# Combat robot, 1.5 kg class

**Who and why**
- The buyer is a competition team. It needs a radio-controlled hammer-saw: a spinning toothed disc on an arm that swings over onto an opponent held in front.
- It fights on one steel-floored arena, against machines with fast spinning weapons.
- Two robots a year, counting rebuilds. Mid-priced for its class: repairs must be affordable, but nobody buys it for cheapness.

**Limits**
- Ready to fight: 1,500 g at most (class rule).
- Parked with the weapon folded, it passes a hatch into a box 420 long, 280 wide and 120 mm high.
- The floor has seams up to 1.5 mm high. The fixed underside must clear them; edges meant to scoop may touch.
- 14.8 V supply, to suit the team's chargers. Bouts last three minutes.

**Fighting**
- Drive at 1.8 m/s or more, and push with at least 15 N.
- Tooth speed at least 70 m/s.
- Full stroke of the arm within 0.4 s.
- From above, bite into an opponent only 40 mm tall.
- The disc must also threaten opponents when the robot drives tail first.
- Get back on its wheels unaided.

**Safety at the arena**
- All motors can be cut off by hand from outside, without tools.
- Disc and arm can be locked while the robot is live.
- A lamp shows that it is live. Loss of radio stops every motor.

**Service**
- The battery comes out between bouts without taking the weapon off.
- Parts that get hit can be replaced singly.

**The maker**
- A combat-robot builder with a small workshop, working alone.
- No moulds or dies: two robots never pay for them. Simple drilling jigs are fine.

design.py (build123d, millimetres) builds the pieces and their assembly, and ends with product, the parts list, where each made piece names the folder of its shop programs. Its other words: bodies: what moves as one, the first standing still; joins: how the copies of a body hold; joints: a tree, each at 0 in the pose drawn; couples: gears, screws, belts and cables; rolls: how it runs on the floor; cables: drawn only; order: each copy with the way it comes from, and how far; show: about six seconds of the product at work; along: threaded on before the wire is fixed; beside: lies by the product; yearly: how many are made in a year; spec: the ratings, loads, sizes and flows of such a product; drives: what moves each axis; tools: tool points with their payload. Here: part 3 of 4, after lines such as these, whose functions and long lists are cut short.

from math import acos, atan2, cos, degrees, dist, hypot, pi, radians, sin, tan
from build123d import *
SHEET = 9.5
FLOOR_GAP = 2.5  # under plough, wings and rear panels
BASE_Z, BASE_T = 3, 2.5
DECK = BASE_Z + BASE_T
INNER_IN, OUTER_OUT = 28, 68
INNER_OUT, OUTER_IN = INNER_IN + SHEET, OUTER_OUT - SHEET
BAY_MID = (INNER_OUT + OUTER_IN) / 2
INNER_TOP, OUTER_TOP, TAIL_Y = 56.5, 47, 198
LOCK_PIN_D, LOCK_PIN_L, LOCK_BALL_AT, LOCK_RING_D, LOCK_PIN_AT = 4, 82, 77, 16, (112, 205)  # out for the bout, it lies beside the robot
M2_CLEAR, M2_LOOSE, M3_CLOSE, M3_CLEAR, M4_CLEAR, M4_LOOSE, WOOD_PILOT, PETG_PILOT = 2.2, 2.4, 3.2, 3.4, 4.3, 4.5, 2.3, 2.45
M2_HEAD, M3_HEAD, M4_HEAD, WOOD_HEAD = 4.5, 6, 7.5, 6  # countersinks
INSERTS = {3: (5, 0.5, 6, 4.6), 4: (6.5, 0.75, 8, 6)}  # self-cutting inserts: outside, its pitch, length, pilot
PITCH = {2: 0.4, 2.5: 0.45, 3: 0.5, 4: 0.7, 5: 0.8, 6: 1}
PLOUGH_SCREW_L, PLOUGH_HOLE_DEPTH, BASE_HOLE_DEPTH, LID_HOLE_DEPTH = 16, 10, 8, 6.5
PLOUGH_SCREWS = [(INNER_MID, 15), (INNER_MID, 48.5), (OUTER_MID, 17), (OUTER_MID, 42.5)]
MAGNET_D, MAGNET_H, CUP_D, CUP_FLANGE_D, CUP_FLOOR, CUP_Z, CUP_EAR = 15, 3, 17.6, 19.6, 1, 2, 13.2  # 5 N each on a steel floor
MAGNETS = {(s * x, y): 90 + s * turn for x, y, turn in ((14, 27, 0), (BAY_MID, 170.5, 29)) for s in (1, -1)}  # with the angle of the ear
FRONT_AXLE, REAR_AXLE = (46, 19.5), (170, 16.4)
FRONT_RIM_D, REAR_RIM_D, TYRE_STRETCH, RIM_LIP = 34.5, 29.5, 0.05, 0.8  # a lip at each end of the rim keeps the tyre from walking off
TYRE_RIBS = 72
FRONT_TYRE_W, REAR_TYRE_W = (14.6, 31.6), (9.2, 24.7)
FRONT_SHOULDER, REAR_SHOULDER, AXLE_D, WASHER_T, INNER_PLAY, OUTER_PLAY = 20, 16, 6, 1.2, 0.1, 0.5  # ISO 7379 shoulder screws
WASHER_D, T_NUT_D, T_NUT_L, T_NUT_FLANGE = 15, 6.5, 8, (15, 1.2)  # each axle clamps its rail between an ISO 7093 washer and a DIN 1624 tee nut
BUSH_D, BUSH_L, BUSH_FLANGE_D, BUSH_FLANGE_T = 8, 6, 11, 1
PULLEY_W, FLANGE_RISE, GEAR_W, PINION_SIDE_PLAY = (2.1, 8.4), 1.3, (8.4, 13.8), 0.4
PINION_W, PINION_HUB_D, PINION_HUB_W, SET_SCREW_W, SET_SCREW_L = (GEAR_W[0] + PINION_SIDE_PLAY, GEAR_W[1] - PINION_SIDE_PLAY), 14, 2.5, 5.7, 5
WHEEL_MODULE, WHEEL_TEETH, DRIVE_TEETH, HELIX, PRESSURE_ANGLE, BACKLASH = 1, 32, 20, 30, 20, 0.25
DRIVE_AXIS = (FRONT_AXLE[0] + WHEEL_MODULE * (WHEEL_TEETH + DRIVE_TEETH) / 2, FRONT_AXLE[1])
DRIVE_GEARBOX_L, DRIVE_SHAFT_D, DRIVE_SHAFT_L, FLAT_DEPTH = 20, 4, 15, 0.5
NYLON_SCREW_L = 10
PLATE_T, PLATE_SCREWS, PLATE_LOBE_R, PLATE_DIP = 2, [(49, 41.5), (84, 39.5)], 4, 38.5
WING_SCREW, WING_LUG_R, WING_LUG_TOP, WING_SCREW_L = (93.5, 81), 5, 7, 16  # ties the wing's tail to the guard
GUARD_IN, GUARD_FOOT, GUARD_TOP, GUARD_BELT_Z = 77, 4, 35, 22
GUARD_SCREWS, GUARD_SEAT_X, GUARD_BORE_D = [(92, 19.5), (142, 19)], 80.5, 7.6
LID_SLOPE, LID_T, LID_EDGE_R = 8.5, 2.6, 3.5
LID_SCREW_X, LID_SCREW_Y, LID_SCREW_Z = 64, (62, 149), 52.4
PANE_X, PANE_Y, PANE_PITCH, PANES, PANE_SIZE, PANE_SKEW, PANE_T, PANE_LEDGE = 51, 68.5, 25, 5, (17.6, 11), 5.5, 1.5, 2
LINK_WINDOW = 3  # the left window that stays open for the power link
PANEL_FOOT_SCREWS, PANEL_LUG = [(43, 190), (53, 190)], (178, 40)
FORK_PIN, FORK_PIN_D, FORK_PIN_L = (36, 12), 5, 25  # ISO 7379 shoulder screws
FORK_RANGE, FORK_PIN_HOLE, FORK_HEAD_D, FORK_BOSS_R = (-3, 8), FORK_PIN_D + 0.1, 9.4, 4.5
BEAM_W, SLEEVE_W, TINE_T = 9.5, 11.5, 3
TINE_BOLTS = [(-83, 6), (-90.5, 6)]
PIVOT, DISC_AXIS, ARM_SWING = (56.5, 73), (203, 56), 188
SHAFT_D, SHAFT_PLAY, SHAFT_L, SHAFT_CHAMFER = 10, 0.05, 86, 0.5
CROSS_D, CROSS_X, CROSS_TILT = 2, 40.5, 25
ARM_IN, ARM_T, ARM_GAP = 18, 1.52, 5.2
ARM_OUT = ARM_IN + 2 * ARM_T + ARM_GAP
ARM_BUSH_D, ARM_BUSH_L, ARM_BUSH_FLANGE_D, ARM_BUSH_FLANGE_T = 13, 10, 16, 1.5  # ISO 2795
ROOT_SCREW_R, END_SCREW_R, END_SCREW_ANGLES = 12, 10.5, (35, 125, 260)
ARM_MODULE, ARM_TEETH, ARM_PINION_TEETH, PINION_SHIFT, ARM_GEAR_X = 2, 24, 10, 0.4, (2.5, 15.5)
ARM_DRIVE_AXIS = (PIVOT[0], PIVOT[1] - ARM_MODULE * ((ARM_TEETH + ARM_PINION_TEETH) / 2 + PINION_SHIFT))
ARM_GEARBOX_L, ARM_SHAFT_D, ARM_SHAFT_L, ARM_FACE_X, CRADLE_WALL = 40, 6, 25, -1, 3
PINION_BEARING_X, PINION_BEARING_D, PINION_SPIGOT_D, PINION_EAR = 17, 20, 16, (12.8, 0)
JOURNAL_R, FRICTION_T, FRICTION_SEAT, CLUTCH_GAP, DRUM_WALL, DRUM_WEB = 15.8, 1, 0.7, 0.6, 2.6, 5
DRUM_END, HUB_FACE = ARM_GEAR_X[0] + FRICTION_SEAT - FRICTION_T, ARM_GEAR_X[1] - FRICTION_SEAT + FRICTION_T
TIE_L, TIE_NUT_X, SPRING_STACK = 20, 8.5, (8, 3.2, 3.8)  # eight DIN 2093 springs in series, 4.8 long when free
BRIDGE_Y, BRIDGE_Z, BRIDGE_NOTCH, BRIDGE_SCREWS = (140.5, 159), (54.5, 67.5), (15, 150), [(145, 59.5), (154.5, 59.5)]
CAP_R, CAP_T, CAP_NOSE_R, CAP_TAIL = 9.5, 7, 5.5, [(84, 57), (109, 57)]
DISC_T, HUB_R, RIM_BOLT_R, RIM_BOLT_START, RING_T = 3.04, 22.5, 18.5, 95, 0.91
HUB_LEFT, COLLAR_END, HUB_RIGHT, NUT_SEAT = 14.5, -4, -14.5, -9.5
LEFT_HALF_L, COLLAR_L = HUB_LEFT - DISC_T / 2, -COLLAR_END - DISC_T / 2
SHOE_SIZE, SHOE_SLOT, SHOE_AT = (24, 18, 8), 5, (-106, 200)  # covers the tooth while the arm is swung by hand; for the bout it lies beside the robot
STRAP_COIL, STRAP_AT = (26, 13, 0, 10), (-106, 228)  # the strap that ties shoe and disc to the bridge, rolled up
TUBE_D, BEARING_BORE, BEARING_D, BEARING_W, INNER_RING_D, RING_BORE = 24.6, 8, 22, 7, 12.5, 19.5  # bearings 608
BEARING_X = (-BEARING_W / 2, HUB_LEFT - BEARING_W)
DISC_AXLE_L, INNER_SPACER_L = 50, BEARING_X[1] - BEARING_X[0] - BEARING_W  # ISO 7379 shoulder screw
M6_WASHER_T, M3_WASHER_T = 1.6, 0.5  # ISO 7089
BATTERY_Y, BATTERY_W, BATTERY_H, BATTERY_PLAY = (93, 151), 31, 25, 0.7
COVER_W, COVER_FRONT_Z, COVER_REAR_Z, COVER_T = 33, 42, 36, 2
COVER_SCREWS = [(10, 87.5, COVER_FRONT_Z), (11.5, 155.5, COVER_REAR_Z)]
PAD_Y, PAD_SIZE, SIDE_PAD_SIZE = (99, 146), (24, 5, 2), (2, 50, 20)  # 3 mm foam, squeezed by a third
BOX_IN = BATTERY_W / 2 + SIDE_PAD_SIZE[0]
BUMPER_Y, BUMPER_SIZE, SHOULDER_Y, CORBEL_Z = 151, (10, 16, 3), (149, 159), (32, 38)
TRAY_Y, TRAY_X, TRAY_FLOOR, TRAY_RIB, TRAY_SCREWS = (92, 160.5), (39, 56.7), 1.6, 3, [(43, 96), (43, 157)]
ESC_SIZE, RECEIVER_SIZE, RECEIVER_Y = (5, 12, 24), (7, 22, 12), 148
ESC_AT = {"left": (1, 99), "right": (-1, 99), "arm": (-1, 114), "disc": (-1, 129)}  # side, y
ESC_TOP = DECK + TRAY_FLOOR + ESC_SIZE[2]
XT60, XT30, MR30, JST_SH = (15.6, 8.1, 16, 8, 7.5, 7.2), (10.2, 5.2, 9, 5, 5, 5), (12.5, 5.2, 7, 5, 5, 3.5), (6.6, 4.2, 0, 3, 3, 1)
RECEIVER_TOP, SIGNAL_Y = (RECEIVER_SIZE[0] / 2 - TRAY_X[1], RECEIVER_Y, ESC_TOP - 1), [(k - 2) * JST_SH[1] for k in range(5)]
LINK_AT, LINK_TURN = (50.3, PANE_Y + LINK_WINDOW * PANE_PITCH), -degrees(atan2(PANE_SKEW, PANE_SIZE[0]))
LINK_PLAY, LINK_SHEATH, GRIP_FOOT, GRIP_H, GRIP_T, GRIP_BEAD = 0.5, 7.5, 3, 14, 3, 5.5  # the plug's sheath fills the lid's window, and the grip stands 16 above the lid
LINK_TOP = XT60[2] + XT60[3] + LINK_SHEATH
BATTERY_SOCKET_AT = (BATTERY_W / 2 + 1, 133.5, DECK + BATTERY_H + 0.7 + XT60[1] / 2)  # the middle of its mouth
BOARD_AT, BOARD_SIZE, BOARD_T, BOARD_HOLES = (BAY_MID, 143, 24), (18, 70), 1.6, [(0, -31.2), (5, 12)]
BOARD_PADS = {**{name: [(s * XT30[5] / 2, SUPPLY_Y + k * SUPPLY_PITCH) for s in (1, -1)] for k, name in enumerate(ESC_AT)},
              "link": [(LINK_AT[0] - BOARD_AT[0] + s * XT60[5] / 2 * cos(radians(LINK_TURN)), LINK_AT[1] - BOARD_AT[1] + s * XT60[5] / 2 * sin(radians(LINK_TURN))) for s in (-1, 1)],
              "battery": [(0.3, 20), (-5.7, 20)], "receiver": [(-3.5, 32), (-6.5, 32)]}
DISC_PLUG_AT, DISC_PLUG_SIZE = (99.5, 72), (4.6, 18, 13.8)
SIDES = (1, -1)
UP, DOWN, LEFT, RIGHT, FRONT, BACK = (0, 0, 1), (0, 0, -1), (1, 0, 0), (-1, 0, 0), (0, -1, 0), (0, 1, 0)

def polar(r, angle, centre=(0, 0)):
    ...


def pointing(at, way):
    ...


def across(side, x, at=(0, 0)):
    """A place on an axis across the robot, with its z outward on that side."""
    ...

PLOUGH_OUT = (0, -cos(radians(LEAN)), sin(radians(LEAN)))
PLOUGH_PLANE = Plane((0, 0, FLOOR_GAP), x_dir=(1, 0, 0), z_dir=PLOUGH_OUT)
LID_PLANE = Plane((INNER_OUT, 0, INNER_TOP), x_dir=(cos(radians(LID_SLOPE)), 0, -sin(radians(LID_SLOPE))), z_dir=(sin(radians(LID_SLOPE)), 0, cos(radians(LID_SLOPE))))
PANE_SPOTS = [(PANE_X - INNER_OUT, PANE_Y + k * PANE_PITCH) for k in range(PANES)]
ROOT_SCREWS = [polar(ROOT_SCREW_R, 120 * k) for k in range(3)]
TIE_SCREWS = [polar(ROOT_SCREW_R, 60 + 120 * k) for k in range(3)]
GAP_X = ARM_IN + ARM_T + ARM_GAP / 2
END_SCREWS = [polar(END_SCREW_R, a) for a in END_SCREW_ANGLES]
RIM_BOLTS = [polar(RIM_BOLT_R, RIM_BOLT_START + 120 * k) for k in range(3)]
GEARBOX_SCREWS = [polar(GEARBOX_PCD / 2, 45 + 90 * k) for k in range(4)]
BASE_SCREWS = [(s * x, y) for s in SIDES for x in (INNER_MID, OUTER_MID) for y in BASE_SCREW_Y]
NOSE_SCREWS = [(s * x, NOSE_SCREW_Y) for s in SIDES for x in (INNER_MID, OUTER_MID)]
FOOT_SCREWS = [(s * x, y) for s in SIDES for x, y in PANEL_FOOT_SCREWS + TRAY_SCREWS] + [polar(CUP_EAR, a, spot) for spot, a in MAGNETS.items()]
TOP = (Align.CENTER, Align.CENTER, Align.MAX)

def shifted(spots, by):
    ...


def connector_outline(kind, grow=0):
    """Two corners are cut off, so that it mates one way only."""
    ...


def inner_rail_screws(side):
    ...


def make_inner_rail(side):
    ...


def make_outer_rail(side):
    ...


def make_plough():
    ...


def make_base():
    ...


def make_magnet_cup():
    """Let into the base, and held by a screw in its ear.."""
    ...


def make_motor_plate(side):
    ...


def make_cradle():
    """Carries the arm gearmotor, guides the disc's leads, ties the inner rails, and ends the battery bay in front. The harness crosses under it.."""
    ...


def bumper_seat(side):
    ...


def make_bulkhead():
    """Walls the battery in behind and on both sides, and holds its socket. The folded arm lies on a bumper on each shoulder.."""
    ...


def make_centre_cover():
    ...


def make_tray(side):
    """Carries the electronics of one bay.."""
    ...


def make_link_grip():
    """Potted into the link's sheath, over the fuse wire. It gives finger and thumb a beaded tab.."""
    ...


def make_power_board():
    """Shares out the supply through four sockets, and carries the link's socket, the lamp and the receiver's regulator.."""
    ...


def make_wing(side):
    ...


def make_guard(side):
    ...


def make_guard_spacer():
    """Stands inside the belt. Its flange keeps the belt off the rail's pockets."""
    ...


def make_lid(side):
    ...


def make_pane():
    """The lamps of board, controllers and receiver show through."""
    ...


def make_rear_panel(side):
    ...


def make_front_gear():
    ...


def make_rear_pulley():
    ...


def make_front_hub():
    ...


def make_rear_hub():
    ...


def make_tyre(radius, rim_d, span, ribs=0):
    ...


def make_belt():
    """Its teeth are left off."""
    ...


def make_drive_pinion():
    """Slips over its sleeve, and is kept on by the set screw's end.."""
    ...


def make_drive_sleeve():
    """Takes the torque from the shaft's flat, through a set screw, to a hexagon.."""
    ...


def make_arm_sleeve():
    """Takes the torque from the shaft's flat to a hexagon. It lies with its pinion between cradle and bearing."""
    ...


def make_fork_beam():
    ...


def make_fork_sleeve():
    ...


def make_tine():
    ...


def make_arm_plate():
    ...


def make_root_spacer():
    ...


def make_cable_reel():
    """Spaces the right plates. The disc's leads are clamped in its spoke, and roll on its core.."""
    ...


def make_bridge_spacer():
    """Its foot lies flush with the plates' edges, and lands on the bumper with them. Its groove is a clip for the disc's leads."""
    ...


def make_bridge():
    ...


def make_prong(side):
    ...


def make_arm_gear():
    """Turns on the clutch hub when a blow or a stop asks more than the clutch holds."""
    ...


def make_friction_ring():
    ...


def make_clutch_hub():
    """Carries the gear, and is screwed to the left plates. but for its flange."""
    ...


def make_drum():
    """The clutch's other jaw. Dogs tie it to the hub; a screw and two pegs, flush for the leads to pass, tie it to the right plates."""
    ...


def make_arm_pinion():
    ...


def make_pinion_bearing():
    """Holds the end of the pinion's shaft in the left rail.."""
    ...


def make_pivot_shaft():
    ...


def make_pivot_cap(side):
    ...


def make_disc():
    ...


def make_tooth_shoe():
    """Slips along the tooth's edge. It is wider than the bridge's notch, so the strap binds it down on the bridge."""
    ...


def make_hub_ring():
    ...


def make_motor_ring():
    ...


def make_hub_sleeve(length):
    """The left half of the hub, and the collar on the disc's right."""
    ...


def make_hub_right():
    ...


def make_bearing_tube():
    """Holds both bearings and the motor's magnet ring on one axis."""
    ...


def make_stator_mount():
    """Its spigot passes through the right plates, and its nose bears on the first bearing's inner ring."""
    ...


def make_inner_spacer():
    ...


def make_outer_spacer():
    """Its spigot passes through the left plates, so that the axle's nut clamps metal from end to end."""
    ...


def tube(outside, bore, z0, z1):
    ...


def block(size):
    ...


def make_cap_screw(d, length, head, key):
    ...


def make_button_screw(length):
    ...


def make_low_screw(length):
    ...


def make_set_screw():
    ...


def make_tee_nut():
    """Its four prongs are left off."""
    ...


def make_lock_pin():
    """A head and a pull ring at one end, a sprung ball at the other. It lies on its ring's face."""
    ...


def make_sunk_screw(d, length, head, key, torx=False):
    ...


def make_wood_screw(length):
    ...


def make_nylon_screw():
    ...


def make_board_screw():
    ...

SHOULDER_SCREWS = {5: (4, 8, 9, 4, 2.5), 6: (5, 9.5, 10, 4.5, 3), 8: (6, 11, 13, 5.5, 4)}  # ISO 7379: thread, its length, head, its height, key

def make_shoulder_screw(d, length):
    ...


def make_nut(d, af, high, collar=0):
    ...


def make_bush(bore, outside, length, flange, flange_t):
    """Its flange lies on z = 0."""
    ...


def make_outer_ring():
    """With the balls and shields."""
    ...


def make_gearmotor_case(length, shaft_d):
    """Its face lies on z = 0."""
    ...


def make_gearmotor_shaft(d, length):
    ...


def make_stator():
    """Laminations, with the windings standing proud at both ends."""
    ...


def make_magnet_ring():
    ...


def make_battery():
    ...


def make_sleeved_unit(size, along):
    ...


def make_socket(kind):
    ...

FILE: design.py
def make_plug(kind):
    """As it stands in its socket."""
    with BuildPart() as p:
        extrude(Plane.XY.offset(kind[2]) * connector_outline(kind, 0 if kind[2] else -0.5), kind[3])
        extrude(Plane.XY.offset(kind[2]) * connector_outline(kind, -0.79), -kind[4])
    return p.part


def make_receiver():
    """Four channels and the supply, each with a socket in its top."""
    with BuildPart() as p:
        Box(*RECEIVER_SIZE, align=TOP)
        for y in SIGNAL_Y:
            extrude(Pos(0, y) * connector_outline(JST_SH, -0.8), -JST_SH[4], mode=Mode.SUBTRACT)
    return p.part


def make_power_link():
    """A plug with a sheath, inside which fuse wire bridges its pins."""
    with BuildPart() as p:
        add(make_plug(XT60))
        extrude(Plane.XY.offset(LINK_TOP) * connector_outline(XT60), -LINK_SHEATH)
        extrude(Plane.XY.offset(LINK_TOP) * connector_outline(XT60, -1), -GRIP_FOOT, mode=Mode.SUBTRACT)
    return p.part


# ================= Assembly =================
BOARD = Pos(*BOARD_AT)
BATTERY_SOCKET = across(-1, -BATTERY_SOCKET_AT[0] - XT60[2], BATTERY_SOCKET_AT[1:])
LINK_SOCKET = Pos(*LINK_AT, BOARD_AT[2] + BOARD_T) * Rot(0, 0, LINK_TURN)
SUPPLY_SOCKETS = [BOARD * Pos(0, BOARD_PADS[name][0][1], BOARD_T) for name in ESC_AT]
MOTOR_SOCKETS = {name: Pos(s * (TRAY_X[1] - ESC_SIZE[0] / 2), y, ESC_TOP) * Rot(0, 0, 90) for name, (s, y) in ESC_AT.items()}

if __name__ == "__main__":
    root, axle, arm_drive = across(1, 0, PIVOT), across(1, 0, DISC_AXIS), across(1, 0, ARM_DRIVE_AXIS)
    flat = lambda x: across(1, x)
    wheel = lambda s, at, w=0: across(s, OUTER_OUT + w, at)
    plough_screws = lambda depth: [PLOUGH_PLANE.location * Pos(s * x, v, -depth) for s in SIDES for x, v in PLOUGH_SCREWS]
    insert = {d: tube(outside, d, -length, 0) for d, (outside, _, length, _) in INSERTS.items()}
    brass_m3, brass_m25 = tube(4, 3, -4, 0), tube(3.5, 2.5, -4, 0)

    bush = make_bush(AXLE_D, BUSH_D, BUSH_L, BUSH_FLANGE_D, BUSH_FLANGE_T)
    arm_bush = make_bush(SHAFT_D, ARM_BUSH_D, ARM_BUSH_L, ARM_BUSH_FLANGE_D, ARM_BUSH_FLANGE_T)
    cup, magnet, pane, spacer, belt = make_magnet_cup(), tube(MAGNET_D, 0, 0, MAGNET_H), make_pane(), make_guard_spacer(), make_belt()
    front_gear, front_hub, rear_pulley, rear_hub, drive_pinion = make_front_gear(), make_front_hub(), make_rear_pulley(), make_rear_hub(), make_drive_pinion()
    front_tyre, rear_tyre = make_tyre(FRONT_AXLE[1], FRONT_RIM_D, FRONT_TYRE_W, TYRE_RIBS), make_tyre(REAR_AXLE[1], REAR_RIM_D, REAR_TYRE_W)
    drive_case, drive_shaft = make_gearmotor_case(DRIVE_GEARBOX_L, DRIVE_SHAFT_D), make_gearmotor_shaft(DRIVE_SHAFT_D, DRIVE_SHAFT_L)
    beam, sleeve, tine, bridge_spacer, friction_ring = make_fork_beam(), make_fork_sleeve(), make_tine(), make_bridge_spacer(), make_friction_ring()
    arm_plate, drive_sleeve, stator_washer, spring_stack = make_arm_plate(), make_drive_sleeve(), tube(7, M3_CLOSE, 0, M3_WASHER_T), tube(*SPRING_STACK[:2], -SPRING_STACK[2], 0)
    plough_screw, sunk_m3, sunk_m2 = make_sunk_screw(4, PLOUGH_SCREW_L, M4_HEAD, 3.9, True), make_sunk_screw(3, 10, M3_HEAD, 2.7, True), make_sunk_screw(2, 6, M2_HEAD, 1.3)
    long_wood, short_wood, nylon_screw, board_screw, gearbox_screw = make_wood_screw(20), make_wood_screw(10), make_nylon_screw(), make_board_screw(), make_cap_screw(2, 6, 3.8, 1.5)
    guard_screw, tine_bolt, cover_screw, cross_screw = make_cap_screw(4, 20, 7, 3), make_cap_screw(3, 20, 5.5, 2.5), make_cap_screw(2.5, 6, 4.5, 2), make_cap_screw(2, 20, 3.8, 1.5)
    stator_screw, prong_bolt, rim_bolt, lock_nut = make_button_screw(12), make_button_screw(14), make_button_screw(30), make_nut(3, 5.5, 2.4, 1.6)
    arm_screw, tie_screw, set_screw, wing_screw, tee_nut = make_low_screw(12), make_cap_screw(3, TIE_L, 5.5, 2.5), make_set_screw(), make_wood_screw(WING_SCREW_L), make_tee_nut()
    front_axle, rear_axle, fork_pin = make_shoulder_screw(AXLE_D, FRONT_SHOULDER), make_shoulder_screw(AXLE_D, REAR_SHOULDER), make_shoulder_screw(FORK_PIN_D, FORK_PIN_L)
    washer, inner_ring, outer_ring = tube(WASHER_D, 5.3, 0, WASHER_T), tube(INNER_RING_D, BEARING_BORE, 0, BEARING_W), make_outer_ring()
    esc, pad, side_pad, bumper = make_sleeved_unit(ESC_SIZE, Axis.Z), block(PAD_SIZE), block(SIDE_PAD_SIZE), block(BUMPER_SIZE)
    socket, plug = {kind: make_socket(kind) for kind in (XT60, XT30, MR30)}, {kind: make_plug(kind) for kind in (XT60, XT30, MR30, JST_SH)}
    cross = lambda s: pointing((s * CROSS_X, *polar(CAP_R - 1, 90 - CROSS_TILT, PIVOT)), (0, *polar(1, 90 - CROSS_TILT)))
    left_panes = [LID_PLANE.location * Pos(*spot, -PANE_T) for k, spot in enumerate(PANE_SPOTS) if k != LINK_WINDOW]
    right_panes = [Pos(-INNER_OUT, 0, INNER_TOP) * Rot(0, 180 - LID_SLOPE, 0) * Pos(*spot) for spot in PANE_SPOTS]
    cover_spots = [(s * x, y, z) for x, y, z in COVER_SCREWS for s in SIDES]
    arm_spots = [(s, spot) for s, held in ((1, ROOT_SCREWS), (-1, ROOT_SCREWS[:1])) for spot in shifted(held, PIVOT) + BRIDGE_SCREWS]
    on_flat = pointing((DRIVE_SHAFT_D / 2 - FLAT_DEPTH + SET_SCREW_L, 0, SET_SCREW_W), LEFT)

    assembly = Compound(children=[
        Pos(0, 0, BASE_Z) * make_base(),  # Base-1
        flat(INNER_IN) * make_inner_rail(1),  # Left inner rail-1
        flat(-INNER_IN) * make_inner_rail(-1),  # Right inner rail-1
        flat(OUTER_IN) * make_outer_rail(1),  # Left outer rail-1
        flat(-OUTER_IN) * make_outer_rail(-1),  # Right outer rail-1
        PLOUGH_PLANE.location * make_plough(),  # Plough-1
        Pos(0, 0, 0) * make_wing(1),  # Left wing-1
        Pos(0, 0, 0) * make_wing(-1),  # Right wing-1
        Pos(0, 0, 0) * make_guard(1),  # Left guard-1
        Pos(0, 0, 0) * make_guard(-1),  # Right guard-1
        Pos(0, 0, 0) * make_lid(1),  # Left lid-1
        Pos(0, 0, 0) * make_lid(-1),  # Right lid-1
        *[place * pane for place in left_panes + right_panes],  # Pane
        Pos(0, 0, 0) * make_rear_panel(1),  # Left rear panel-1
        Pos(0, 0, 0) * make_rear_panel(-1),  # Right rear panel-1
        Pos(0, 0, 0) * make_cradle(),  # Motor cradle-1
        Pos(0, 0, 0) * make_bulkhead(),  # Rear bulkhead-1
        Pos(0, 0, 0) * make_centre_cover(),  # Centre cover-1
        Pos(0, 0, 0) * make_tray(1),  # Left tray-1
        Pos(0, 0, 0) * make_tray(-1),  # Right tray-1
        *[Pos(*spot, CUP_Z) * Rot(0, 0, a) * cup for spot, a in MAGNETS.items()],  # Magnet cup
        *[Pos(*spot, CUP_Z + CUP_FLOOR) * magnet for spot in MAGNETS],  # Magnet
        *[wheel(s, spot) * spacer for s in SIDES for spot in GUARD_SCREWS],  # Guard spacer
        flat(OUTER_OUT - PLATE_T) * make_motor_plate(1),  # Left motor plate-1
        flat(PLATE_T - OUTER_OUT) * make_motor_plate(-1),  # Right motor plate-1
        *[place * plough_screw for place in plough_screws(0)],  # Plough screw
        *[place * insert[4] for place in plough_screws(SHEET)],  # Insert M4
        *[wheel(s, spot) * insert[4] for s in SIDES for spot in GUARD_SCREWS],  # Insert M4
        *[across(s, INNER_OUT, FORK_PIN) * insert[4] for s in SIDES],  # Insert M4
        *[pointing((*spot, BASE_Z), DOWN) * sunk_m3 for spot in BASE_SCREWS],  # Sunk screw M3
        *[Pos(s * LID_SCREW_X, y, LID_SCREW_Z) * sunk_m3 for s in SIDES for y in LID_SCREW_Y],  # Sunk screw M3
        *[pointing((*spot, DECK), DOWN) * insert[3] for spot in BASE_SCREWS],  # Insert M3
        *[Pos(s * LID_SCREW_X, y, OUTER_TOP) * insert[3] for s in SIDES for y in LID_SCREW_Y],  # Insert M3
        *[across(-s, -OUTER_IN, spot) * tee_nut for s in SIDES for spot in (FRONT_AXLE, REAR_AXLE)],  # Axle tee nut
        *[across(s, INNER_OUT, spot) * long_wood for s in SIDES for spot in inner_rail_screws(s)],  # Long wood screw
        *[pointing((*spot, BASE_Z), DOWN) * short_wood for spot in FOOT_SCREWS],  # Short wood screw
        *[across(s, INNER_OUT + 3, PANEL_LUG) * short_wood for s in SIDES],  # Short wood screw
        *[pointing((*spot, BASE_Z), DOWN) * short_wood for spot in NOSE_SCREWS],  # Short wood screw
        *[across(s, GUARD_SEAT_X, spot) * guard_screw for s in SIDES for spot in GUARD_SCREWS],  # Guard screw
        *[pointing((s * WING_SCREW[0], WING_SCREW[1], FLOOR_GAP), DOWN) * wing_screw for s in SIDES],  # Wing screw
        *[wheel(s, spot) * nylon_screw for s in SIDES for spot in PLATE_SCREWS],  # Nylon screw
        *[Pos(*spot) * brass_m25 for spot in cover_spots],  # Cover insert
        *[Pos(*spot) * Pos(0, 0, COVER_T) * cover_screw for spot in cover_spots],  # Cover screw
        *[wheel(s, DRIVE_AXIS, -PLATE_T) * drive_case for s in SIDES],  # Drive gearmotor
        *[wheel(s, DRIVE_AXIS, -PLATE_T) * drive_shaft for s in SIDES],  # Drive shaft
        *[wheel(s, spot) * gearbox_screw for s in SIDES for spot in shifted(GEARBOX_SCREWS, DRIVE_AXIS)],  # Gearbox screw
        *[across(1, ARM_FACE_X + CRADLE_WALL, spot) * sunk_m2 for spot in shifted(GEARBOX_SCREWS, ARM_DRIVE_AXIS)],  # Cradle screw
        *[wheel(s, DRIVE_AXIS) * drive_pinion for s in SIDES],  # Drive pinion
        *[wheel(s, DRIVE_AXIS) * Rot(0, 0, -90) * drive_sleeve for s in SIDES],  # Drive sleeve
        *[wheel(s, DRIVE_AXIS) * on_flat * set_screw for s in SIDES],  # Set screw
        *[wheel(s, FRONT_AXLE) * front_gear for s in SIDES],  # Wheel gear
        *[wheel(s, FRONT_AXLE) * front_hub for s in SIDES],  # Front hub
        *[wheel(s, FRONT_AXLE) * front_tyre for s in SIDES],  # Front tyre
        *[wheel(s, REAR_AXLE) * rear_pulley for s in SIDES],  # Rear pulley
        *[wheel(s, REAR_AXLE) * rear_hub for s in SIDES],  # Rear hub
        *[wheel(s, REAR_AXLE) * rear_tyre for s in SIDES],  # Rear tyre
        *[flat(s * (OUTER_OUT + sum(PULLEY_W) / 2)) * belt for s in SIDES],  # Belt
        *[wheel(s, spot, WASHER_T + INNER_PLAY + BUSH_FLANGE_T) * Rot(180, 0, 0) * bush for s in SIDES for spot in (FRONT_AXLE, REAR_AXLE)],  # Bush
        *[wheel(s, spot, WASHER_T + length - OUTER_PLAY - BUSH_FLANGE_T) * bush for s in SIDES for spot, length in ((FRONT_AXLE, FRONT_SHOULDER), (REAR_AXLE, REAR_SHOULDER))],  # Bush
        *[wheel(s, spot) * washer for s in SIDES for spot in (FRONT_AXLE, REAR_AXLE)],  # Axle washer
        *[wheel(s, FRONT_AXLE, WASHER_T + FRONT_SHOULDER) * front_axle for s in SIDES],  # Front axle
        *[wheel(s, REAR_AXLE, WASHER_T + REAR_SHOULDER) * rear_axle for s in SIDES],  # Rear axle
        *[flat(s * BAY_MID) * beam for s in SIDES],  # Fork beam
        *[flat(s * BAY_MID) * sleeve for s in SIDES],  # Fork sleeve
        *[flat(s * BAY_MID + x) * tine for s in SIDES for x in (BEAM_W / 2, -BEAM_W / 2 - TINE_T)],  # Tine
        *[across(s, BAY_MID + BEAM_W / 2 + TINE_T, spot) * tine_bolt for s in SIDES for spot in TINE_BOLTS],  # Tine bolt
        *[across(s, BAY_MID - BEAM_W / 2 - TINE_T, spot) * Rot(180, 0, 30) * lock_nut for s in SIDES for spot in TINE_BOLTS],  # Lock nut
        *[across(s, INNER_OUT + FORK_PIN_L, FORK_PIN) * fork_pin for s in SIDES],  # Fork pin
        arm_drive * Pos(0, 0, ARM_FACE_X) * make_gearmotor_case(ARM_GEARBOX_L, ARM_SHAFT_D),  # Arm gearmotor-1
        arm_drive * Pos(0, 0, ARM_FACE_X) * make_gearmotor_shaft(ARM_SHAFT_D, ARM_SHAFT_L),  # Arm motor shaft-1
        arm_drive * make_arm_pinion(),  # Arm pinion-1
        arm_drive * make_arm_sleeve(),  # Arm sleeve-1
        arm_drive * make_pinion_bearing(),  # Pinion bearing-1
        arm_drive * Pos(0, 0, PINION_BEARING_X) * Rot(180, 0, 0) * bush,  # Bush-9
        root * Rot(0, 0, -CROSS_TILT) * make_pivot_shaft(),  # Pivot shaft-1
        flat(INNER_OUT) * make_pivot_cap(1),  # Left pivot cap-1
        flat(-INNER_OUT) * make_pivot_cap(-1),  # Right pivot cap-1
        *[cross(s) * cross_screw for s in SIDES],  # Cross screw
        root * make_arm_gear(),  # Arm gear-1
        root * make_drum(),  # Drum-1
        root * make_clutch_hub(),  # Clutch hub-1
        *[root * Pos(0, 0, z) * friction_ring for z in (DRUM_END, HUB_FACE - FRICTION_T)],  # Friction ring
        *[root * Pos(*spot, DRUM_END - DRUM_WEB) * spring_stack for spot in TIE_SCREWS],  # Clutch spring
        *[root * pointing((*spot, DRUM_END - DRUM_WEB - SPRING_STACK[2]), DOWN) * tie_screw for spot in TIE_SCREWS],  # Tie screw
        *[bumper_seat(s) * Pos(0, 0, BUMPER_SIZE[2] / 2) * bumper for s in SIDES],  # Bumper
        *[flat(s * x - ARM_T / 2) * arm_plate for s in SIDES for x in (ARM_IN + ARM_T / 2, ARM_OUT - ARM_T / 2)],  # Arm plate
        root * Pos(0, 0, ARM_IN + ARM_T) * make_root_spacer(),  # Root spacer-1
        flat(ARM_T - ARM_OUT) * make_cable_reel(),  # Cable reel-1
        *[across(s, ARM_OUT, PIVOT) * arm_bush for s in SIDES],  # Arm bush
        Pos(0, 0, 0) * make_bridge(),  # Bridge-1
        *[flat(s * GAP_X - ARM_GAP / 2) * bridge_spacer for s in SIDES],  # Bridge spacer
        flat(GAP_X) * make_prong(1),  # Left prong-1
        flat(-GAP_X) * make_prong(-1),  # Right prong-1
        *[across(s, ARM_IN, spot) * brass_m3 for s, spot in arm_spots],  # Arm insert
        *[across(s, ARM_OUT, spot) * arm_screw for s, spot in arm_spots],  # Arm screw
        *[across(-1, ARM_OUT + M3_WASHER_T, spot) * stator_screw for spot in shifted(END_SCREWS, DISC_AXIS)],  # Stator screw
        *[across(-1, ARM_OUT, spot) * stator_washer for spot in shifted(END_SCREWS, DISC_AXIS)],  # Stator washer
        *[across(-1, -ARM_IN, spot) * prong_bolt for spot in shifted(END_SCREWS, DISC_AXIS)],  # Prong bolt
        *[across(1, ARM_OUT, spot) * Rot(0, 0, 90 + a) * lock_nut for spot, a in zip(shifted(END_SCREWS, DISC_AXIS), END_SCREW_ANGLES)],  # Lock nut
        axle * Pos(0, 0, ARM_OUT) * make_shoulder_screw(BEARING_BORE, DISC_AXLE_L),  # Disc axle-1
        across(-1, ARM_OUT, DISC_AXIS) * tube(12, 6.4, 0, M6_WASHER_T),  # Nut washer-1
        across(-1, ARM_OUT + M6_WASHER_T, DISC_AXIS) * make_nut(6, 10, 5.2),  # Axle nut-1
        axle * make_stator_mount(),  # Stator mount-1
        axle * make_stator(),  # Disc stator-1
        *[axle * Pos(0, 0, z) * inner_ring for z in BEARING_X],  # Bearing inner
        *[axle * Pos(0, 0, z) * outer_ring for z in BEARING_X],  # Bearing outer
        axle * Pos(0, 0, BEARING_X[0] + BEARING_W) * make_inner_spacer(),  # Inner spacer-1
        axle * make_outer_spacer(),  # Outer spacer-1
        axle * make_disc(),  # Disc-1
        axle * make_bearing_tube(),  # Bearing tube-1
        axle * Pos(0, 0, DISC_T / 2) * make_hub_sleeve(LEFT_HALF_L),  # Left hub half-1
        axle * Pos(0, 0, COLLAR_END) * make_hub_sleeve(COLLAR_L),  # Hub collar-1
        axle * make_hub_right(),  # Right hub half-1
        axle * Pos(0, 0, HUB_LEFT) * make_hub_ring(),  # Hub ring-1
        axle * Pos(0, 0, COLLAR_END - RING_T) * make_motor_ring(),  # Motor ring-1
        axle * make_magnet_ring(),  # Disc rotor-1
        *[axle * Pos(*spot, HUB_LEFT + RING_T) * rim_bolt for spot in RIM_BOLTS],  # Rim bolt
        *[axle * Pos(*spot, NUT_SEAT) * Rot(0, 0, RIM_BOLT_START) * Rot(180, 0, 0) * lock_nut for spot in RIM_BOLTS],  # Lock nut
        *[root * Pos(*spot, TIE_NUT_X) * Rot(0, 0, 30) * lock_nut for spot in TIE_SCREWS],  # Lock nut
        Pos(-ARM_IN - ARM_T - DISC_PLUG_SIZE[0] / 2, *DISC_PLUG_AT) * make_sleeved_unit(DISC_PLUG_SIZE, Axis.Y),  # Disc plug-1
        Pos(0, sum(BATTERY_Y) / 2, DECK) * make_battery(),  # Battery-1
        *[Pos(0, y, DECK + BATTERY_H + PAD_SIZE[2] / 2) * pad for y in PAD_Y],  # Battery pad
        *[Pos(s * (BOX_IN - SIDE_PAD_SIZE[0] / 2), sum(BATTERY_Y) / 2, DECK + BATTERY_H / 2) * side_pad for s in SIDES],  # Side pad
        *[Pos(s * (TRAY_X[1] - ESC_SIZE[0] / 2), y, ESC_TOP - ESC_SIZE[2] / 2) * esc for s, y in ESC_AT.values()],  # Speed controller
        *[place * socket[MR30] for place in MOTOR_SOCKETS.values()],  # Motor socket
        *[place * plug[MR30] for place in MOTOR_SOCKETS.values()],  # Motor plug
        Pos(*RECEIVER_TOP) * make_receiver(),  # Receiver-1
        *[Pos(*RECEIVER_TOP) * Pos(0, y) * plug[JST_SH] for y in SIGNAL_Y],  # Signal plug
        BOARD * make_power_board(),  # Power board-1
        *[BOARD * Pos(*spot, BOARD_T) * board_screw for spot in BOARD_HOLES],  # Board screw
        *[place * socket[XT30] for place in SUPPLY_SOCKETS],  # Supply socket
        *[place * plug[XT30] for place in SUPPLY_SOCKETS],  # Supply plug
        *[place * socket[XT60] for place in (BATTERY_SOCKET, LINK_SOCKET)],  # Power socket
        BATTERY_SOCKET * plug[XT60],  # Battery plug-1
        LINK_SOCKET * make_power_link(),  # Power link-1
        LINK_SOCKET * Pos(0, 0, LINK_TOP) * make_link_grip(),  # Link grip-1
        Pos(*LOCK_PIN_AT, LOCK_PIN_D / 2 + 1) * Rot(90, 0, 0) * make_lock_pin(),  # Lock pin-1
        Pos(*SHOE_AT) * make_tooth_shoe(),  # Tooth shoe-1
        Pos(*STRAP_AT) * tube(*STRAP_COIL),  # Tie strap-1
    ])


# ================= The product =================
BLACK, YELLOW = "#1c1c1f plastic", "#f7c600 plastic"
SIDE_NAMES = {1: "left", -1: "right"}


def copies(name, *numbers):
    return [f"{name}-{n}" for n in numbers]


def run(name, first, last):
    return copies(name, *range(first, last + 1))


def made(names, material, finish):
    return {name: {"folder": name.lower().replace(" ", "_"), "material": material, "finish": finish} for name in names}


def pair(*names):
    return [f"{side} {name}" for name in names for side in ("Left", "Right")]


def bought(name, material, finish, grams, threads=()):
    return {"bought": name, "material": material, "finish": finish, "grams": grams, **({"threads": list(threads)} if threads else {})}


def thread(male, d, start, end, at=(0, 0), pitch=None):
    return {"male": male, "d": d, "pitch": pitch or PITCH[d], "from": [*at, start], "to": [*at, end]}


def self_cutting_insert(d, grams):
    outside, pitch, length, _ = INSERTS[d]
    return bought(f"self-cutting threaded insert M{d} x {length}", "steel", "zinc steel", grams, [thread(True, outside, 0, -length, pitch=-pitch), thread(False, d, 0, -length)])


def shoulder_screw(d, length, finish, grams):
    size, reach = SHOULDER_SCREWS[d][:2]
    return bought(f"shoulder screw ISO 7379 {d} x {length}, M{size}", "steel", finish, grams, [thread(True, size, -length, -length - reach)])


# The motors' names give their peak currents. A bout lasts three minutes: the tyres slip at 3.5 A a side, and the arm draws for a third of a second a swing.
DRIVE_UNIT = "geared brushless motor 1806, 2300 kV, 14.8 V 8 A, with 22 mm planetary gearhead 19:1"
ARM_UNIT = "geared brushless motor 1806, 2300 kV, 14.8 V 10 A, with 22 mm planetary gearhead 72:1"
DISC_UNIT = "frameless brushless outrunner motor 2306 (stator and magnet ring), 1250 kV, 14.8 V 25 A"
FACE_THREADS = [thread(False, 2, 0, -5, spot) for spot in GEARBOX_SCREWS]

PIECES = {
    **made(["Base", "Plough", *pair("inner rail", "outer rail")], "HDPE", BLACK),
    **made(pair("motor plate"), "PC", "clear"),
    **made(["Pane"], "PC", "#26242b plastic"),
    **made(["Friction ring"], "phenolic laminate", "#5a3a22 plastic"),
    **made([*pair("wing", "lid"), "Front hub", "Rear hub", "Rear pulley"], "PA12", YELLOW),
    **made([*pair("guard", "rear panel", "pivot cap", "hub half"), "Motor cradle", "Rear bulkhead", "Pinion bearing", "Cable reel", "Magnet cup", "Link grip"], "PA12", BLACK),
    **made(["Guard spacer", "Tooth shoe"], "PETG", YELLOW),
    **made([*pair("tray"), "Centre cover", "Root spacer", "Bridge", "Bridge spacer", "Hub collar"], "PETG", BLACK),
    **made(["Wheel gear", "Drive pinion", "Arm gear", "Arm pinion", "Clutch hub", "Drum", "Fork beam", "Fork sleeve", "Tine", *pair("prong")], "PA12", BLACK),
    **made(["Disc"], "wear steel 450 HB", "blackened steel"),
    **made(["Hub ring", "Motor ring"], "stainless steel 304", "stainless steel"),
    **made(["Arm plate"], "aluminium 7075-T6", "black anodised"),
    **made(["Pivot shaft", "Bearing tube", "Stator mount", "Inner spacer", "Outer spacer", "Drive sleeve", "Arm sleeve"], "aluminium 7075-T6", "aluminium"),
    **made(["Power board"], "FR4", "green plastic"),
    "Plough screw": bought("countersunk hexalobular screw DIN 965 M4x16", "steel", "blackened steel", 1.6, [thread(True, 4, -2, -PLOUGH_SCREW_L)]),
    "Sunk screw M3": bought("countersunk hexalobular screw DIN 965 M3x10", "steel", "blackened steel", 0.55, [thread(True, 3, -1.5, -10)]),
    "Gearbox screw": {"bought": "ISO4762 M2x6"},
    "Cradle screw": {"bought": "ISO10642 M2x6"},
    "Long wood screw": {"bought": "WOOD 3x20"},
    "Short wood screw": {"bought": "WOOD 3x10"},
    "Wing screw": {"bought": "WOOD 3x16"},
    "Guard screw": {"bought": "ISO4762 M4x20"},
    "Set screw": {"bought": "ISO4026 M3x5"},
    "Tie screw": {"bought": "ISO4762 M3x20"},
    "Cover screw": {"bought": "ISO4762 M2.5x6", "finish": "stainless steel"},
    "Cross screw": {"bought": "ISO4762 M2x20", "finish": "stainless steel"},
    "Tine bolt": {"bought": "ISO4762 M3x20", "finish": "stainless steel"},
    "Arm screw": bought("ultra-low head hexalobular screw M3x12, head 6 x 0.8", "steel", "blackened steel", 0.7, [thread(True, 3, 0, -12)]),
    "Stator screw": {"bought": "ISO7380 M3x12", "finish": "stainless steel"},
    "Prong bolt": {"bought": "ISO7380 M3x14", "finish": "stainless steel"},
    "Rim bolt": {"bought": "ISO7380 M3x30", "finish": "stainless steel"},
    "Board screw": {"bought": "TAPPING 2.2x6"},
    "Nylon screw": bought("nylon slotted pan head screw M4x10", "PA6", "white plastic", 0.2, [thread(True, 4, 0, -NYLON_SCREW_L)]),
    "Lock nut": {"bought": "ISO10511 M3"},
    "Axle nut": {"bought": "ISO4032 M6"},
    "Nut washer": {"bought": "ISO7089 M6"},
    "Stator washer": {"bought": "ISO7089 M3"},
    "Axle washer": bought("large washer ISO 7093 M5", "steel", "zinc steel", 1.45),
    "Axle tee nut": bought("four-prong tee nut DIN 1624 M5 x 8", "steel", "zinc steel", 2.3, [thread(False, 5, T_NUT_FLANGE[1], -T_NUT_L)]),
    "Clutch spring": bought("stack of eight disc springs DIN 2093, 8 x 3.2 x 0.4, 4.8 long when free", "spring steel", "blackened steel", 1.05),
    "Bumper": bought("self-adhesive solid rubber strip 10 x 3, 60 Shore A, 16 long", "rubber", "black rubber", 0.6),
    "Lock pin": bought("ring-grip ball detent pin 4 x 75", "steel", "zinc steel", 9),
    "Tie strap": bought("hook-and-loop strap 10 x 2, 200 long", "PA6", YELLOW, 1.5),
    "Insert M3": self_cutting_insert(3, 0.45),
    "Insert M4": self_cutting_insert(4, 1),
    "Arm insert": {"bought": "INSERT M3x4"},
    "Cover insert": {"bought": "INSERT M2.5x4"},
    "Front axle": shoulder_screw(AXLE_D, FRONT_SHOULDER, "zinc steel", 8),
    "Rear axle": shoulder_screw(AXLE_D, REAR_SHOULDER, "zinc steel", 7.2),
    "Fork pin": shoulder_screw(FORK_PIN_D, FORK_PIN_L, "blackened steel", 6.2),
    "Disc axle": shoulder_screw(BEARING_BORE, DISC_AXLE_L, "blackened steel", 25),
    "Bush": bought("flanged sintered bronze bush 6 x 8 x 6", "sintered bronze", "bronze", 1.1),
    "Arm bush": bought("flanged sintered bronze bush 10 x 13 x 10", "sintered bronze", "bronze", 4.2),
    "Bearing inner": {"bought": "BEARING 608"},
    "Bearing outer": {"bought": "BEARING 608"},
    "Magnet": {"bought": "MAGNET 15x3"},
    "Front tyre": bought("ribbed paper-feed roller tyre 39 x 17, 35 Shore A", "rubber", "#7d8590 rubber", 5.2),
    "Rear tyre": bought("paper-feed roller tyre 33 x 15.5, 35 Shore A", "rubber", "#7d8590 rubber", 3.2),
    "Belt": bought("toothed belt 340-2GT, 6 wide", "rubber", "black rubber", 2.7),
    "Drive gearmotor": bought(DRIVE_UNIT, "steel", "dark grey paint", 38, FACE_THREADS),
    "Drive shaft": bought(DRIVE_UNIT, "steel", "steel", 2),
    "Arm gearmotor": bought(ARM_UNIT, "steel", "#23272e paint", 66, FACE_THREADS),
    "Arm motor shaft": bought(ARM_UNIT, "steel", "steel", 6),
    "Disc stator": bought(DISC_UNIT, "steel", "dark grey paint", 15),
    "Disc rotor": bought(DISC_UNIT, "steel", "steel", 8.5),
    "Battery": bought("lithium-polymer battery 4S 14.8 V 650 mAh, 75C steady and 150C in bursts, with balance lead", "plastic", "#3c4a63 plastic", 74),
    "Battery pad": bought("self-adhesive foam pad 24 x 5 x 3", "foam", "black foam", 0.1),
    "Side pad": bought("self-adhesive foam pad 50 x 20 x 3", "foam", "black foam", 0.3),
    "Speed controller": bought("brushless speed controller 35 A, 2-4S, reversing, with settable current limit, stall cut-off and low-voltage cut-off", "plastic", "#20304a plastic", 5),
    "Receiver": bought("radio receiver 2.4 GHz, 4 channels, 5 V, with failsafe and chip aerial", "plastic", "#30503a plastic", 2),
    "Power socket": bought("XT60 socket 60 A", "PA6", BLACK, 3.2),
    "Battery plug": bought("XT60 plug 60 A", "PA6", BLACK, 3.2),
    "Power link": bought("removable link switch: XT60H plug bridged by 50 A fuse wire", "PA6", BLACK, 4),
    "Supply socket": bought("XT30 socket 30 A", "PA6", YELLOW, 1),
    "Supply plug": bought("XT30 plug 30 A", "PA6", YELLOW, 1),
    "Motor socket": bought("MR30 three-pole socket 30 A", "PA6", YELLOW, 1),
    "Motor plug": bought("MR30 three-pole plug 30 A", "PA6", YELLOW, 1),
    "Signal plug": bought("JST SH plug, three poles", "PA6", "white plastic", 0.1),
    "Disc plug": bought("three 3.5 mm bullet connectors 40 A, mated, in shrink sleeve", "PA6", YELLOW, 3),
}

BODIES, JOINTS, COUPLES, DRIVES, JOINS = {"frame": ["Base-1"]}, [], [], [], []


def hinge(name, on, at, x=0, **more):
    JOINTS.append({"name": name, "type": "hinge", "on": on, "moves": name, "at": [x, *at], "axis": [1, 0, 0], **more})

for n, (s, side) in enumerate(SIDE_NAMES.items(), 1):
    front, rear, pinion, fork = (f"{side} {part}" for part in ("front wheel", "rear wheel", "pinion", "fork"))
    BODIES[front] = [f"Wheel gear-{n}", f"Front hub-{n}", f"Front tyre-{n}", *copies("Bush", 2 * n - 1, 2 * n + 3)]
    BODIES[rear] = [f"Rear pulley-{n}", f"Rear hub-{n}", f"Rear tyre-{n}", *copies("Bush", 2 * n, 2 * n + 4)]
    BODIES[pinion] = [f"Drive pinion-{n}", f"Drive sleeve-{n}", f"Drive shaft-{n}", f"Set screw-{n}"]
    BODIES[fork] = [f"Fork beam-{n}", f"Fork sleeve-{n}", *[c for name in ("Tine", "Tine bolt", "Lock nut") for c in copies(name, 2 * n - 1, 2 * n)]]
    for name, at in ((front, FRONT_AXLE), (rear, REAR_AXLE), (pinion, DRIVE_AXIS)):
        hinge(name, "frame", at, s * GUARD_IN)
    hinge(fork, "frame", FORK_PIN, s * BAY_MID, axis=[-1, 0, 0], range=list(FORK_RANGE), holds_by="load", lifted=True)  # lies on the floor by its own weight, and drops only over a dip
    COUPLES += [{"follows": pinion, "drive": front, "ratio": -WHEEL_TEETH / DRIVE_TEETH, "between": [f"Drive pinion-{n}", f"Wheel gear-{n}"]},
                {"follows": rear, "drive": front, "between": [f"Rear pulley-{n}", f"Wheel gear-{n}"], "belt": f"Belt-{n}"}]
    DRIVES.append({"joint": front, "by": [f"Drive gearmotor-{n}", f"Drive shaft-{n}"], "rated": 0.25, "peak": 0.8, "speed": 6700})
    JOINS += [[a, b, "press"] for body in (front, rear) for part, hub, tyre, inner, outer in [BODIES[body]] for a, b in ((part, hub), (tyre, hub), (inner, part), (outer, part), (outer, hub))]
    JOINS += [[*BODIES[fork][:2], "glue"], *[[c, f"{side.capitalize()} outer rail-1", "press"] for c in copies("Axle tee nut", 2 * n - 1, 2 * n)]]

BODIES["arm"] = ["Arm gear-1", "Drum-1", "Clutch hub-1", "Root spacer-1", "Cable reel-1", "Bridge-1", "Left prong-1", "Right prong-1", "Disc axle-1", "Nut washer-1", "Axle nut-1", "Stator mount-1",
                 "Disc stator-1", "Inner spacer-1", "Outer spacer-1", "Disc plug-1", *run("Arm insert", 1, 8), *run("Arm screw", 1, 8), *run("Lock nut", 5, 7), *run("Lock nut", 11, 13),
                 *run("Arm plate", 1, 4), *[c for name in ("Prong bolt", "Stator screw", "Stator washer", "Tie screw", "Clutch spring") for c in run(name, 1, 3)],
                 *[c for name in ("Arm bush", "Bridge spacer", "Bearing inner", "Friction ring") for c in copies(name, 1, 2)]]
BODIES["arm pinion"] = ["Arm pinion-1", "Arm sleeve-1", "Arm motor shaft-1"]
BODIES["disc"] = ["Disc-1", "Bearing tube-1", "Left hub half-1", "Hub collar-1", "Right hub half-1", "Disc rotor-1", "Hub ring-1", "Motor ring-1", *copies("Bearing outer", 1, 2),
                  *run("Rim bolt", 1, 3), *run("Lock nut", 8, 10)]
hinge("arm", "frame", PIVOT, range=[0, ARM_SWING])  # from the bumpers to the plough's notches; the clutch slips at either end, and on a blow
hinge("arm pinion", "frame", ARM_DRIVE_AXIS)
hinge("disc", "arm", DISC_AXIS)
COUPLES.append({"follows": "arm pinion", "drive": "arm", "ratio": -ARM_TEETH / ARM_PINION_TEETH, "between": BODIES["arm pinion"][:1] + ["Arm gear-1"]})
DRIVES += [{"joint": "arm", "by": ["Arm gearmotor-1", "Arm motor shaft-1"], "rated": 2.4, "peak": 4, "speed": 700},
           {"joint": "disc", "by": ["Disc stator-1", "Disc rotor-1"], "rated": 0.08, "peak": 0.19, "speed": 96000}]
JOINS += [[a, b, "press"] for a, b in [
    ("Bush-9", "Pinion bearing-1"), *[(c, "Bearing tube-1") for c in copies("Bearing outer", 1, 2)], *zip(copies("Arm bush", 1, 1, 2, 2), run("Arm plate", 1, 4)),
    ("Battery plug-1", "Power socket-1"), ("Power link-1", "Power socket-2"), *[(c, "Receiver-1") for c in run("Signal plug", 1, 5)],  # held by their sprung contacts
    *[two for kind in ("Supply", "Motor") for two in zip(run(f"{kind} plug", 1, 4), run(f"{kind} socket", 1, 4))],  # likewise
    *zip(run("Arm insert", 1, 8), ["Clutch hub-1"] * 3 + ["Bridge-1"] * 2 + ["Drum-1"] + ["Bridge-1"] * 2),  # knurled and melted in
    *zip(run("Cover insert", 1, 4), ["Motor cradle-1"] * 2 + ["Rear bulkhead-1"] * 2)]]  # knurled and melted in
JOINS += [[a, b, "glue"] for a, b in [
    ("Disc stator-1", "Stator mount-1"), *[("Bearing tube-1", c) for c in ("Disc rotor-1", "Left hub half-1", "Right hub half-1")], ("Link grip-1", "Power link-1"),
    *zip(run("Magnet", 1, 4), run("Magnet cup", 1, 4)), *zip(run("Pane", 1, 9), ["Left lid-1"] * 4 + ["Right lid-1"] * 5),
    *[(c, "Centre cover-1") for c in copies("Battery pad", 1, 2)], *[(c, "Rear bulkhead-1") for c in ["Power socket-1", *copies("Side pad", 1, 2), *copies("Bumper", 1, 2)]],
    ("Disc plug-1", "Arm plate-3"), ("Receiver-1", "Right tray-1"),  # on double-sided tape, and they peel off
    *zip(run("Speed controller", 1, 4), ["Left tray-1"] + ["Right tray-1"] * 3)]]  # on double-sided tape too
# Every metal thread without a lock nut gets a drop of threadlocker, of a kind that spares plastics; it isn't listed as a join
JOINS += [[a, b, "solder"] for a, b in [*[(c, "Power board-1") for c in ["Power socket-2", *run("Supply socket", 1, 4)]], *zip(run("Motor socket", 1, 4), run("Speed controller", 1, 4))]]


def put(what, way=None, travel=40):
    return {"put": [what] if isinstance(what, str) else list(what), **({"from": list(way), "travel": travel} if way else {})}


def group(name, *steps):
    return {"group": name, "steps": list(steps)}


def side_steps(s):
    """The groups of one side, each built on the bench."""
    n, side = (1 if s > 0 else 2), SIDE_NAMES[s]
    name, out, inward, k = side.capitalize(), (s, 0, 0), (-s, 0, 0), n - 1
    steps = [
        group(f"{side} inner rail", put(f"{name} inner rail-1"), put(copies("Insert M4", 4 * k + 1, 4 * k + 2), PLOUGH_OUT), put(f"Insert M4-{12 + n}", out), put(run("Insert M3", 6 * k + 1, 6 * k + 3), DOWN)),
        group(f"{side} outer rail", put(f"{name} outer rail-1"), put(copies("Insert M4", 4 * k + 3, 4 * k + 4), PLOUGH_OUT), put(run("Insert M3", 6 * k + 4, 6 * k + 6), DOWN),
              put(copies("Insert M3", 13 + 2 * k, 14 + 2 * k), UP), put(copies("Insert M4", 9 + 2 * k, 10 + 2 * k), out), put(copies("Axle tee nut", 2 * k + 1, 2 * k + 2), inward),
              put(f"{name} motor plate-1", out), put(copies("Nylon screw", 2 * k + 1, 2 * k + 2), out), put([f"Drive gearmotor-{n}", f"Drive shaft-{n}"], inward),
              put(run("Gearbox screw", 4 * k + 1, 4 * k + 4), out), put(f"Drive sleeve-{n}", out), put(f"Drive pinion-{n}", out), put(f"Set screw-{n}", BACK)),
        group(f"{side} fork", put(f"Fork beam-{n}"), put(f"Fork sleeve-{n}", UP), put(f"Tine-{2 * n - 1}", LEFT), put(f"Tine-{2 * n}", RIGHT),
              put(copies("Tine bolt", 2 * n - 1, 2 * n), out), put(copies("Lock nut", 2 * n - 1, 2 * n), inward)),
        group(f"{side} lid", put(f"{name} lid-1"), put(run("Pane", *((1, 4) if s > 0 else (5, 9))), (s * LID_PLANE.z_dir.X, 0, LID_PLANE.z_dir.Z)))]
    for wheel_name in (f"{side} front wheel", f"{side} rear wheel"):
        part, hub, tyre, inner, outer = BODIES[wheel_name]
        steps.append(group(wheel_name, put(part), put(inner, inward), put(hub, out), put(outer, out), put(tyre, out)))
    return steps


def magnet_steps(first, last):
    return put(run("Magnet cup", first, last), UP, 110), put(run("Short wood screw", first + 8, last + 8), DOWN), put(run("Magnet", first, last), UP, 110)


def both(step):
    return [one for s, side in SIDE_NAMES.items() for one in step(side, side.capitalize(), 1 if s > 0 else 2, (s, 0, 0))]


CROSS_WAY = (0, *polar(1, 90 - CROSS_TILT))
ORDER = [
    *side_steps(1), *side_steps(-1),
    group("pinion bearing", put("Pinion bearing-1"), put("Bush-9", RIGHT)),
    group("arm drive", put("Motor cradle-1"), put(copies("Cover insert", 1, 2), UP), put(["Arm gearmotor-1", "Arm motor shaft-1"], RIGHT, 70), put(run("Cradle screw", 1, 4), LEFT),
          put("Arm sleeve-1", LEFT), put("Arm pinion-1", LEFT), put("@pinion bearing", LEFT)),
    group("bulkhead", put("Rear bulkhead-1"), put(copies("Cover insert", 3, 4) + copies("Bumper", 1, 2), UP), put("Side pad-1", RIGHT, 10), put("Side pad-2", LEFT, 10), put("Power socket-1", LEFT)),
    group("power board", put("Power board-1"), put(["Power socket-2", *run("Supply socket", 1, 4)], UP)),
    *[group(f"controller {n}", put(f"Speed controller-{n}"), put(f"Motor socket-{n}", UP)) for n in range(1, 5)],
    group("left tray", put("Left tray-1"), put("@controller 1", UP), put("@power board", UP), put(copies("Board screw", 1, 2), UP)),
    group("right tray", put("Right tray-1"), *[put(f"@controller {n}", UP) for n in range(2, 5)], put("Receiver-1", LEFT)),
    group("link", put("Power link-1"), put("Link grip-1", UP)),
    group("cover", put("Centre cover-1"), put(copies("Battery pad", 1, 2), DOWN)),
    group("hub", put("Bearing tube-1"), put(["Bearing inner-1", "Bearing outer-1"], LEFT), put("Inner spacer-1", LEFT), put(["Bearing inner-2", "Bearing outer-2"], LEFT),
          put("Disc rotor-1", RIGHT), put("Hub collar-1", LEFT), put("Disc-1", LEFT), put("Left hub half-1", LEFT), put("Hub ring-1", LEFT), put("Motor ring-1", RIGHT),
          put("Right hub half-1", RIGHT), put(run("Lock nut", 8, 10), RIGHT), put(run("Rim bolt", 1, 3), LEFT, 50)),
    group("stator", put("Stator mount-1"), put("Disc stator-1", LEFT)),
    group("drum", put("Drum-1"), put("Arm insert-6", RIGHT)),
    group("clutch", put("Clutch hub-1"), put(run("Arm insert", 1, 3) + run("Lock nut", 11, 13), LEFT), put("Friction ring-2", RIGHT), put("Arm gear-1", RIGHT), put("Friction ring-1", RIGHT),
          put("@drum", RIGHT), put(run("Clutch spring", 1, 3), RIGHT), put(run("Tie screw", 1, 3), RIGHT, 50)),
    group("bridge", put("Bridge-1"), put(copies("Arm insert", 4, 5), LEFT), put(copies("Arm insert", 7, 8), RIGHT)),
    group("arm's left side", put("Arm plate-1"), put(["Root spacer-1", "Bridge spacer-1", "Left prong-1"], LEFT), put("Arm plate-2", LEFT), put("Arm bush-1", LEFT),
          put(run("Prong bolt", 1, 3), RIGHT), put(run("Lock nut", 5, 7), LEFT)),
    group("arm", put("Arm plate-3"), put(["Cable reel-1", "Bridge spacer-2", "Right prong-1", "Disc plug-1"], RIGHT), put("Arm plate-4", RIGHT), put("Arm bush-2", RIGHT),
          put("@stator", LEFT), put("@clutch", LEFT, 60), put("@bridge", LEFT, 60), put(run("Stator washer", 1, 3), RIGHT), put(run("Stator screw", 1, 3) + run("Arm screw", 6, 8), RIGHT),
          put("@hub", LEFT, 60), put("Outer spacer-1", LEFT), put("@arm's left side", LEFT), put(run("Arm screw", 1, 5), LEFT), put("Disc axle-1", LEFT, 70),
          put("Nut washer-1", RIGHT), put("Axle nut-1", RIGHT)),
    put("Base-1"), *magnet_steps(1, 2), put("@arm drive", UP, 70), put("@bulkhead", UP, 70),
    *both(lambda side, name, n, out: [put(f"@{side} inner rail", out, 60), put(run("Long wood screw", *((1, 5) if n == 1 else (6, 9))), out)]),
    put(run("Sunk screw M3", 1, 3) + run("Sunk screw M3", 7, 9) + copies("Short wood screw", 15, 17), DOWN), *magnet_steps(3, 4),
    *both(lambda side, name, n, out: [
        put(f"{name} rear panel-1", BACK), put(f"Short wood screw-{12 + n}", out), put(f"@{side} tray", out, 60), put(run("Short wood screw", 4 * n - 3, 4 * n), DOWN),
        put(f"@{side} fork", UP, 110), put(f"@{side} outer rail", out, 60), put([*run("Sunk screw M3", 6 * n - 2, 6 * n), f"Short wood screw-{14 + 2 * n}"], DOWN), put(f"Fork pin-{n}", out, 50),
        put(copies("Axle washer", 2 * n - 1, 2 * n), out), put(copies("Guard spacer", 2 * n - 1, 2 * n), DOWN), put(f"@{side} front wheel", FRONT, 70), put(f"@{side} rear wheel", out),
        {"put": [f"Belt-{n}"], "in_place": "wound"},  # looped over both pulleys before the axles go in
        put([f"Front axle-{n}", f"Rear axle-{n}"], out, 50), put(f"{name} guard-1", out), put(copies("Guard screw", 2 * n - 1, 2 * n), out, 50),
        put(f"{name} wing-1", out, 70), put(f"Wing screw-{n}", DOWN)]),
    put("Plough-1", PLOUGH_OUT, 150), put(run("Plough screw", 1, 8), PLOUGH_OUT),
    put(run("Supply plug", 1, 4) + run("Motor plug", 1, 3) + run("Signal plug", 1, 5), UP),
    put("Battery-1", UP, 100), put("Battery plug-1", RIGHT, 12), put("@cover", UP, 100), put(run("Cover screw", 1, 4), UP, 70),
    put("@arm", UP, 110), put("Motor plug-4", UP),  # on the arm's leads, through the cradle's slit and the right rail's window
    *both(lambda side, name, n, out: [put(f"@{side} lid", UP, 70), put(copies("Sunk screw M3", 11 + 2 * n, 12 + 2 * n), UP)]),
    put("Pivot shaft-1", LEFT, 110), put("Left pivot cap-1", LEFT), put("Right pivot cap-1", RIGHT), put(copies("Cross screw", 1, 2), CROSS_WAY),
    put("@link", UP), put("Lock pin-1", UP),  # the pin is in the horns until the link is home, and is drawn last, in the arena
    put(["Tooth shoe-1", "Tie strap-1"], UP),  # on the disc only while the link is out
]

# Supply: one 14.8 V rail from the battery (48 A steady, 97 A in bursts), through its XT60 plug and the XT60 link with its 50 A fuse wire, to the power board; 2.5 mm2.
#   The pack has no protection of its own: the fuse wire and the controllers' cut-off guard it. Pulling the link stops all four motors.
#   There are no brakes, encoders or fans. Nothing lies over the pack but its own leads: the harness crosses in front of it, under the cradle.
# 14.8 V rail: an XT30 and a pair from the board to each 35 A controller, which is set to its motor's peak and cuts off a stalled motor:
#   left drive 8 A, right drive 8 A and arm 10 A on 0.5 mm2, disc 25 A on 1.3 mm2. That is 51 A at most, and 42 A in an attack, with the tyres slipping.
# 5 V rail: the board's regulator, 0.1 A, to a plug on the receiver. A signal lead with a plug runs from the receiver to each controller.
# Motors: three phases from an MR30 on each controller, 0.5 mm2. The disc's are 0.75 mm2, for the 0.4 s of a run-up; they are clamped in the cradle's eye
#   and in the reel's spoke, roll in a loop between the two, pass the plug in the arm and the clip, and enter the stator mount from between the plates.
CABLES = []
RED, DARK, SIGNAL, PHASES = "red rubber", "black rubber", "white rubber", ("red rubber", "black rubber", "blue rubber")
ESC_FACE, BOARD_TOP, TUNNEL_Y = TRAY_X[1] - ESC_SIZE[0], BOARD_AT[2] + BOARD_T, (88.2, 90.7)
SUPPLY_TOP, MOTOR_TOP = BOARD_TOP + XT30[2] + XT30[3], ESC_TOP + MR30[2] + MR30[3]
MAIN_D, DISC_SUPPLY_D, LEAD_D, PHASE_D, SIGNAL_D = 3.2, 2.3, 1.9, 1.6, 1
# A supply pair's height in the left bay, its x on the way down, its height under the cradle, and its x and height in the right bay
CROSSINGS = {"right": (44.5, 41, 19.3, None, 22), "arm": (46.6, 43.3, 17.1, 44.2, 19), "disc": (49, 46, 14.6, 40.5, 16.3)}


def cable(d, finish, *points):
    """Each point is a place and a heading, with its body in front if that isn't the frame."""
    CABLES.append({"d": d, "finish": finish, "through": [["frame" if len(p) == 2 else p[0], list(p[-2]), list(p[-1])] for p in points]})


def esc_face(name, along, z):
    s, y = ESC_AT[name]
    return (s * ESC_FACE, y + along, z), (s, 0, 0)


def motor_pin(name, k, way):
    x, y, _ = MOTOR_SOCKETS[name].position
    return (x, y + (k - 1) * MR30[5], MOTOR_TOP), way


def signal_pin(k, way, aside=0):
    x, y, z = RECEIVER_TOP
    return (x + aside, y + SIGNAL_Y[k], z + JST_SH[3]), way
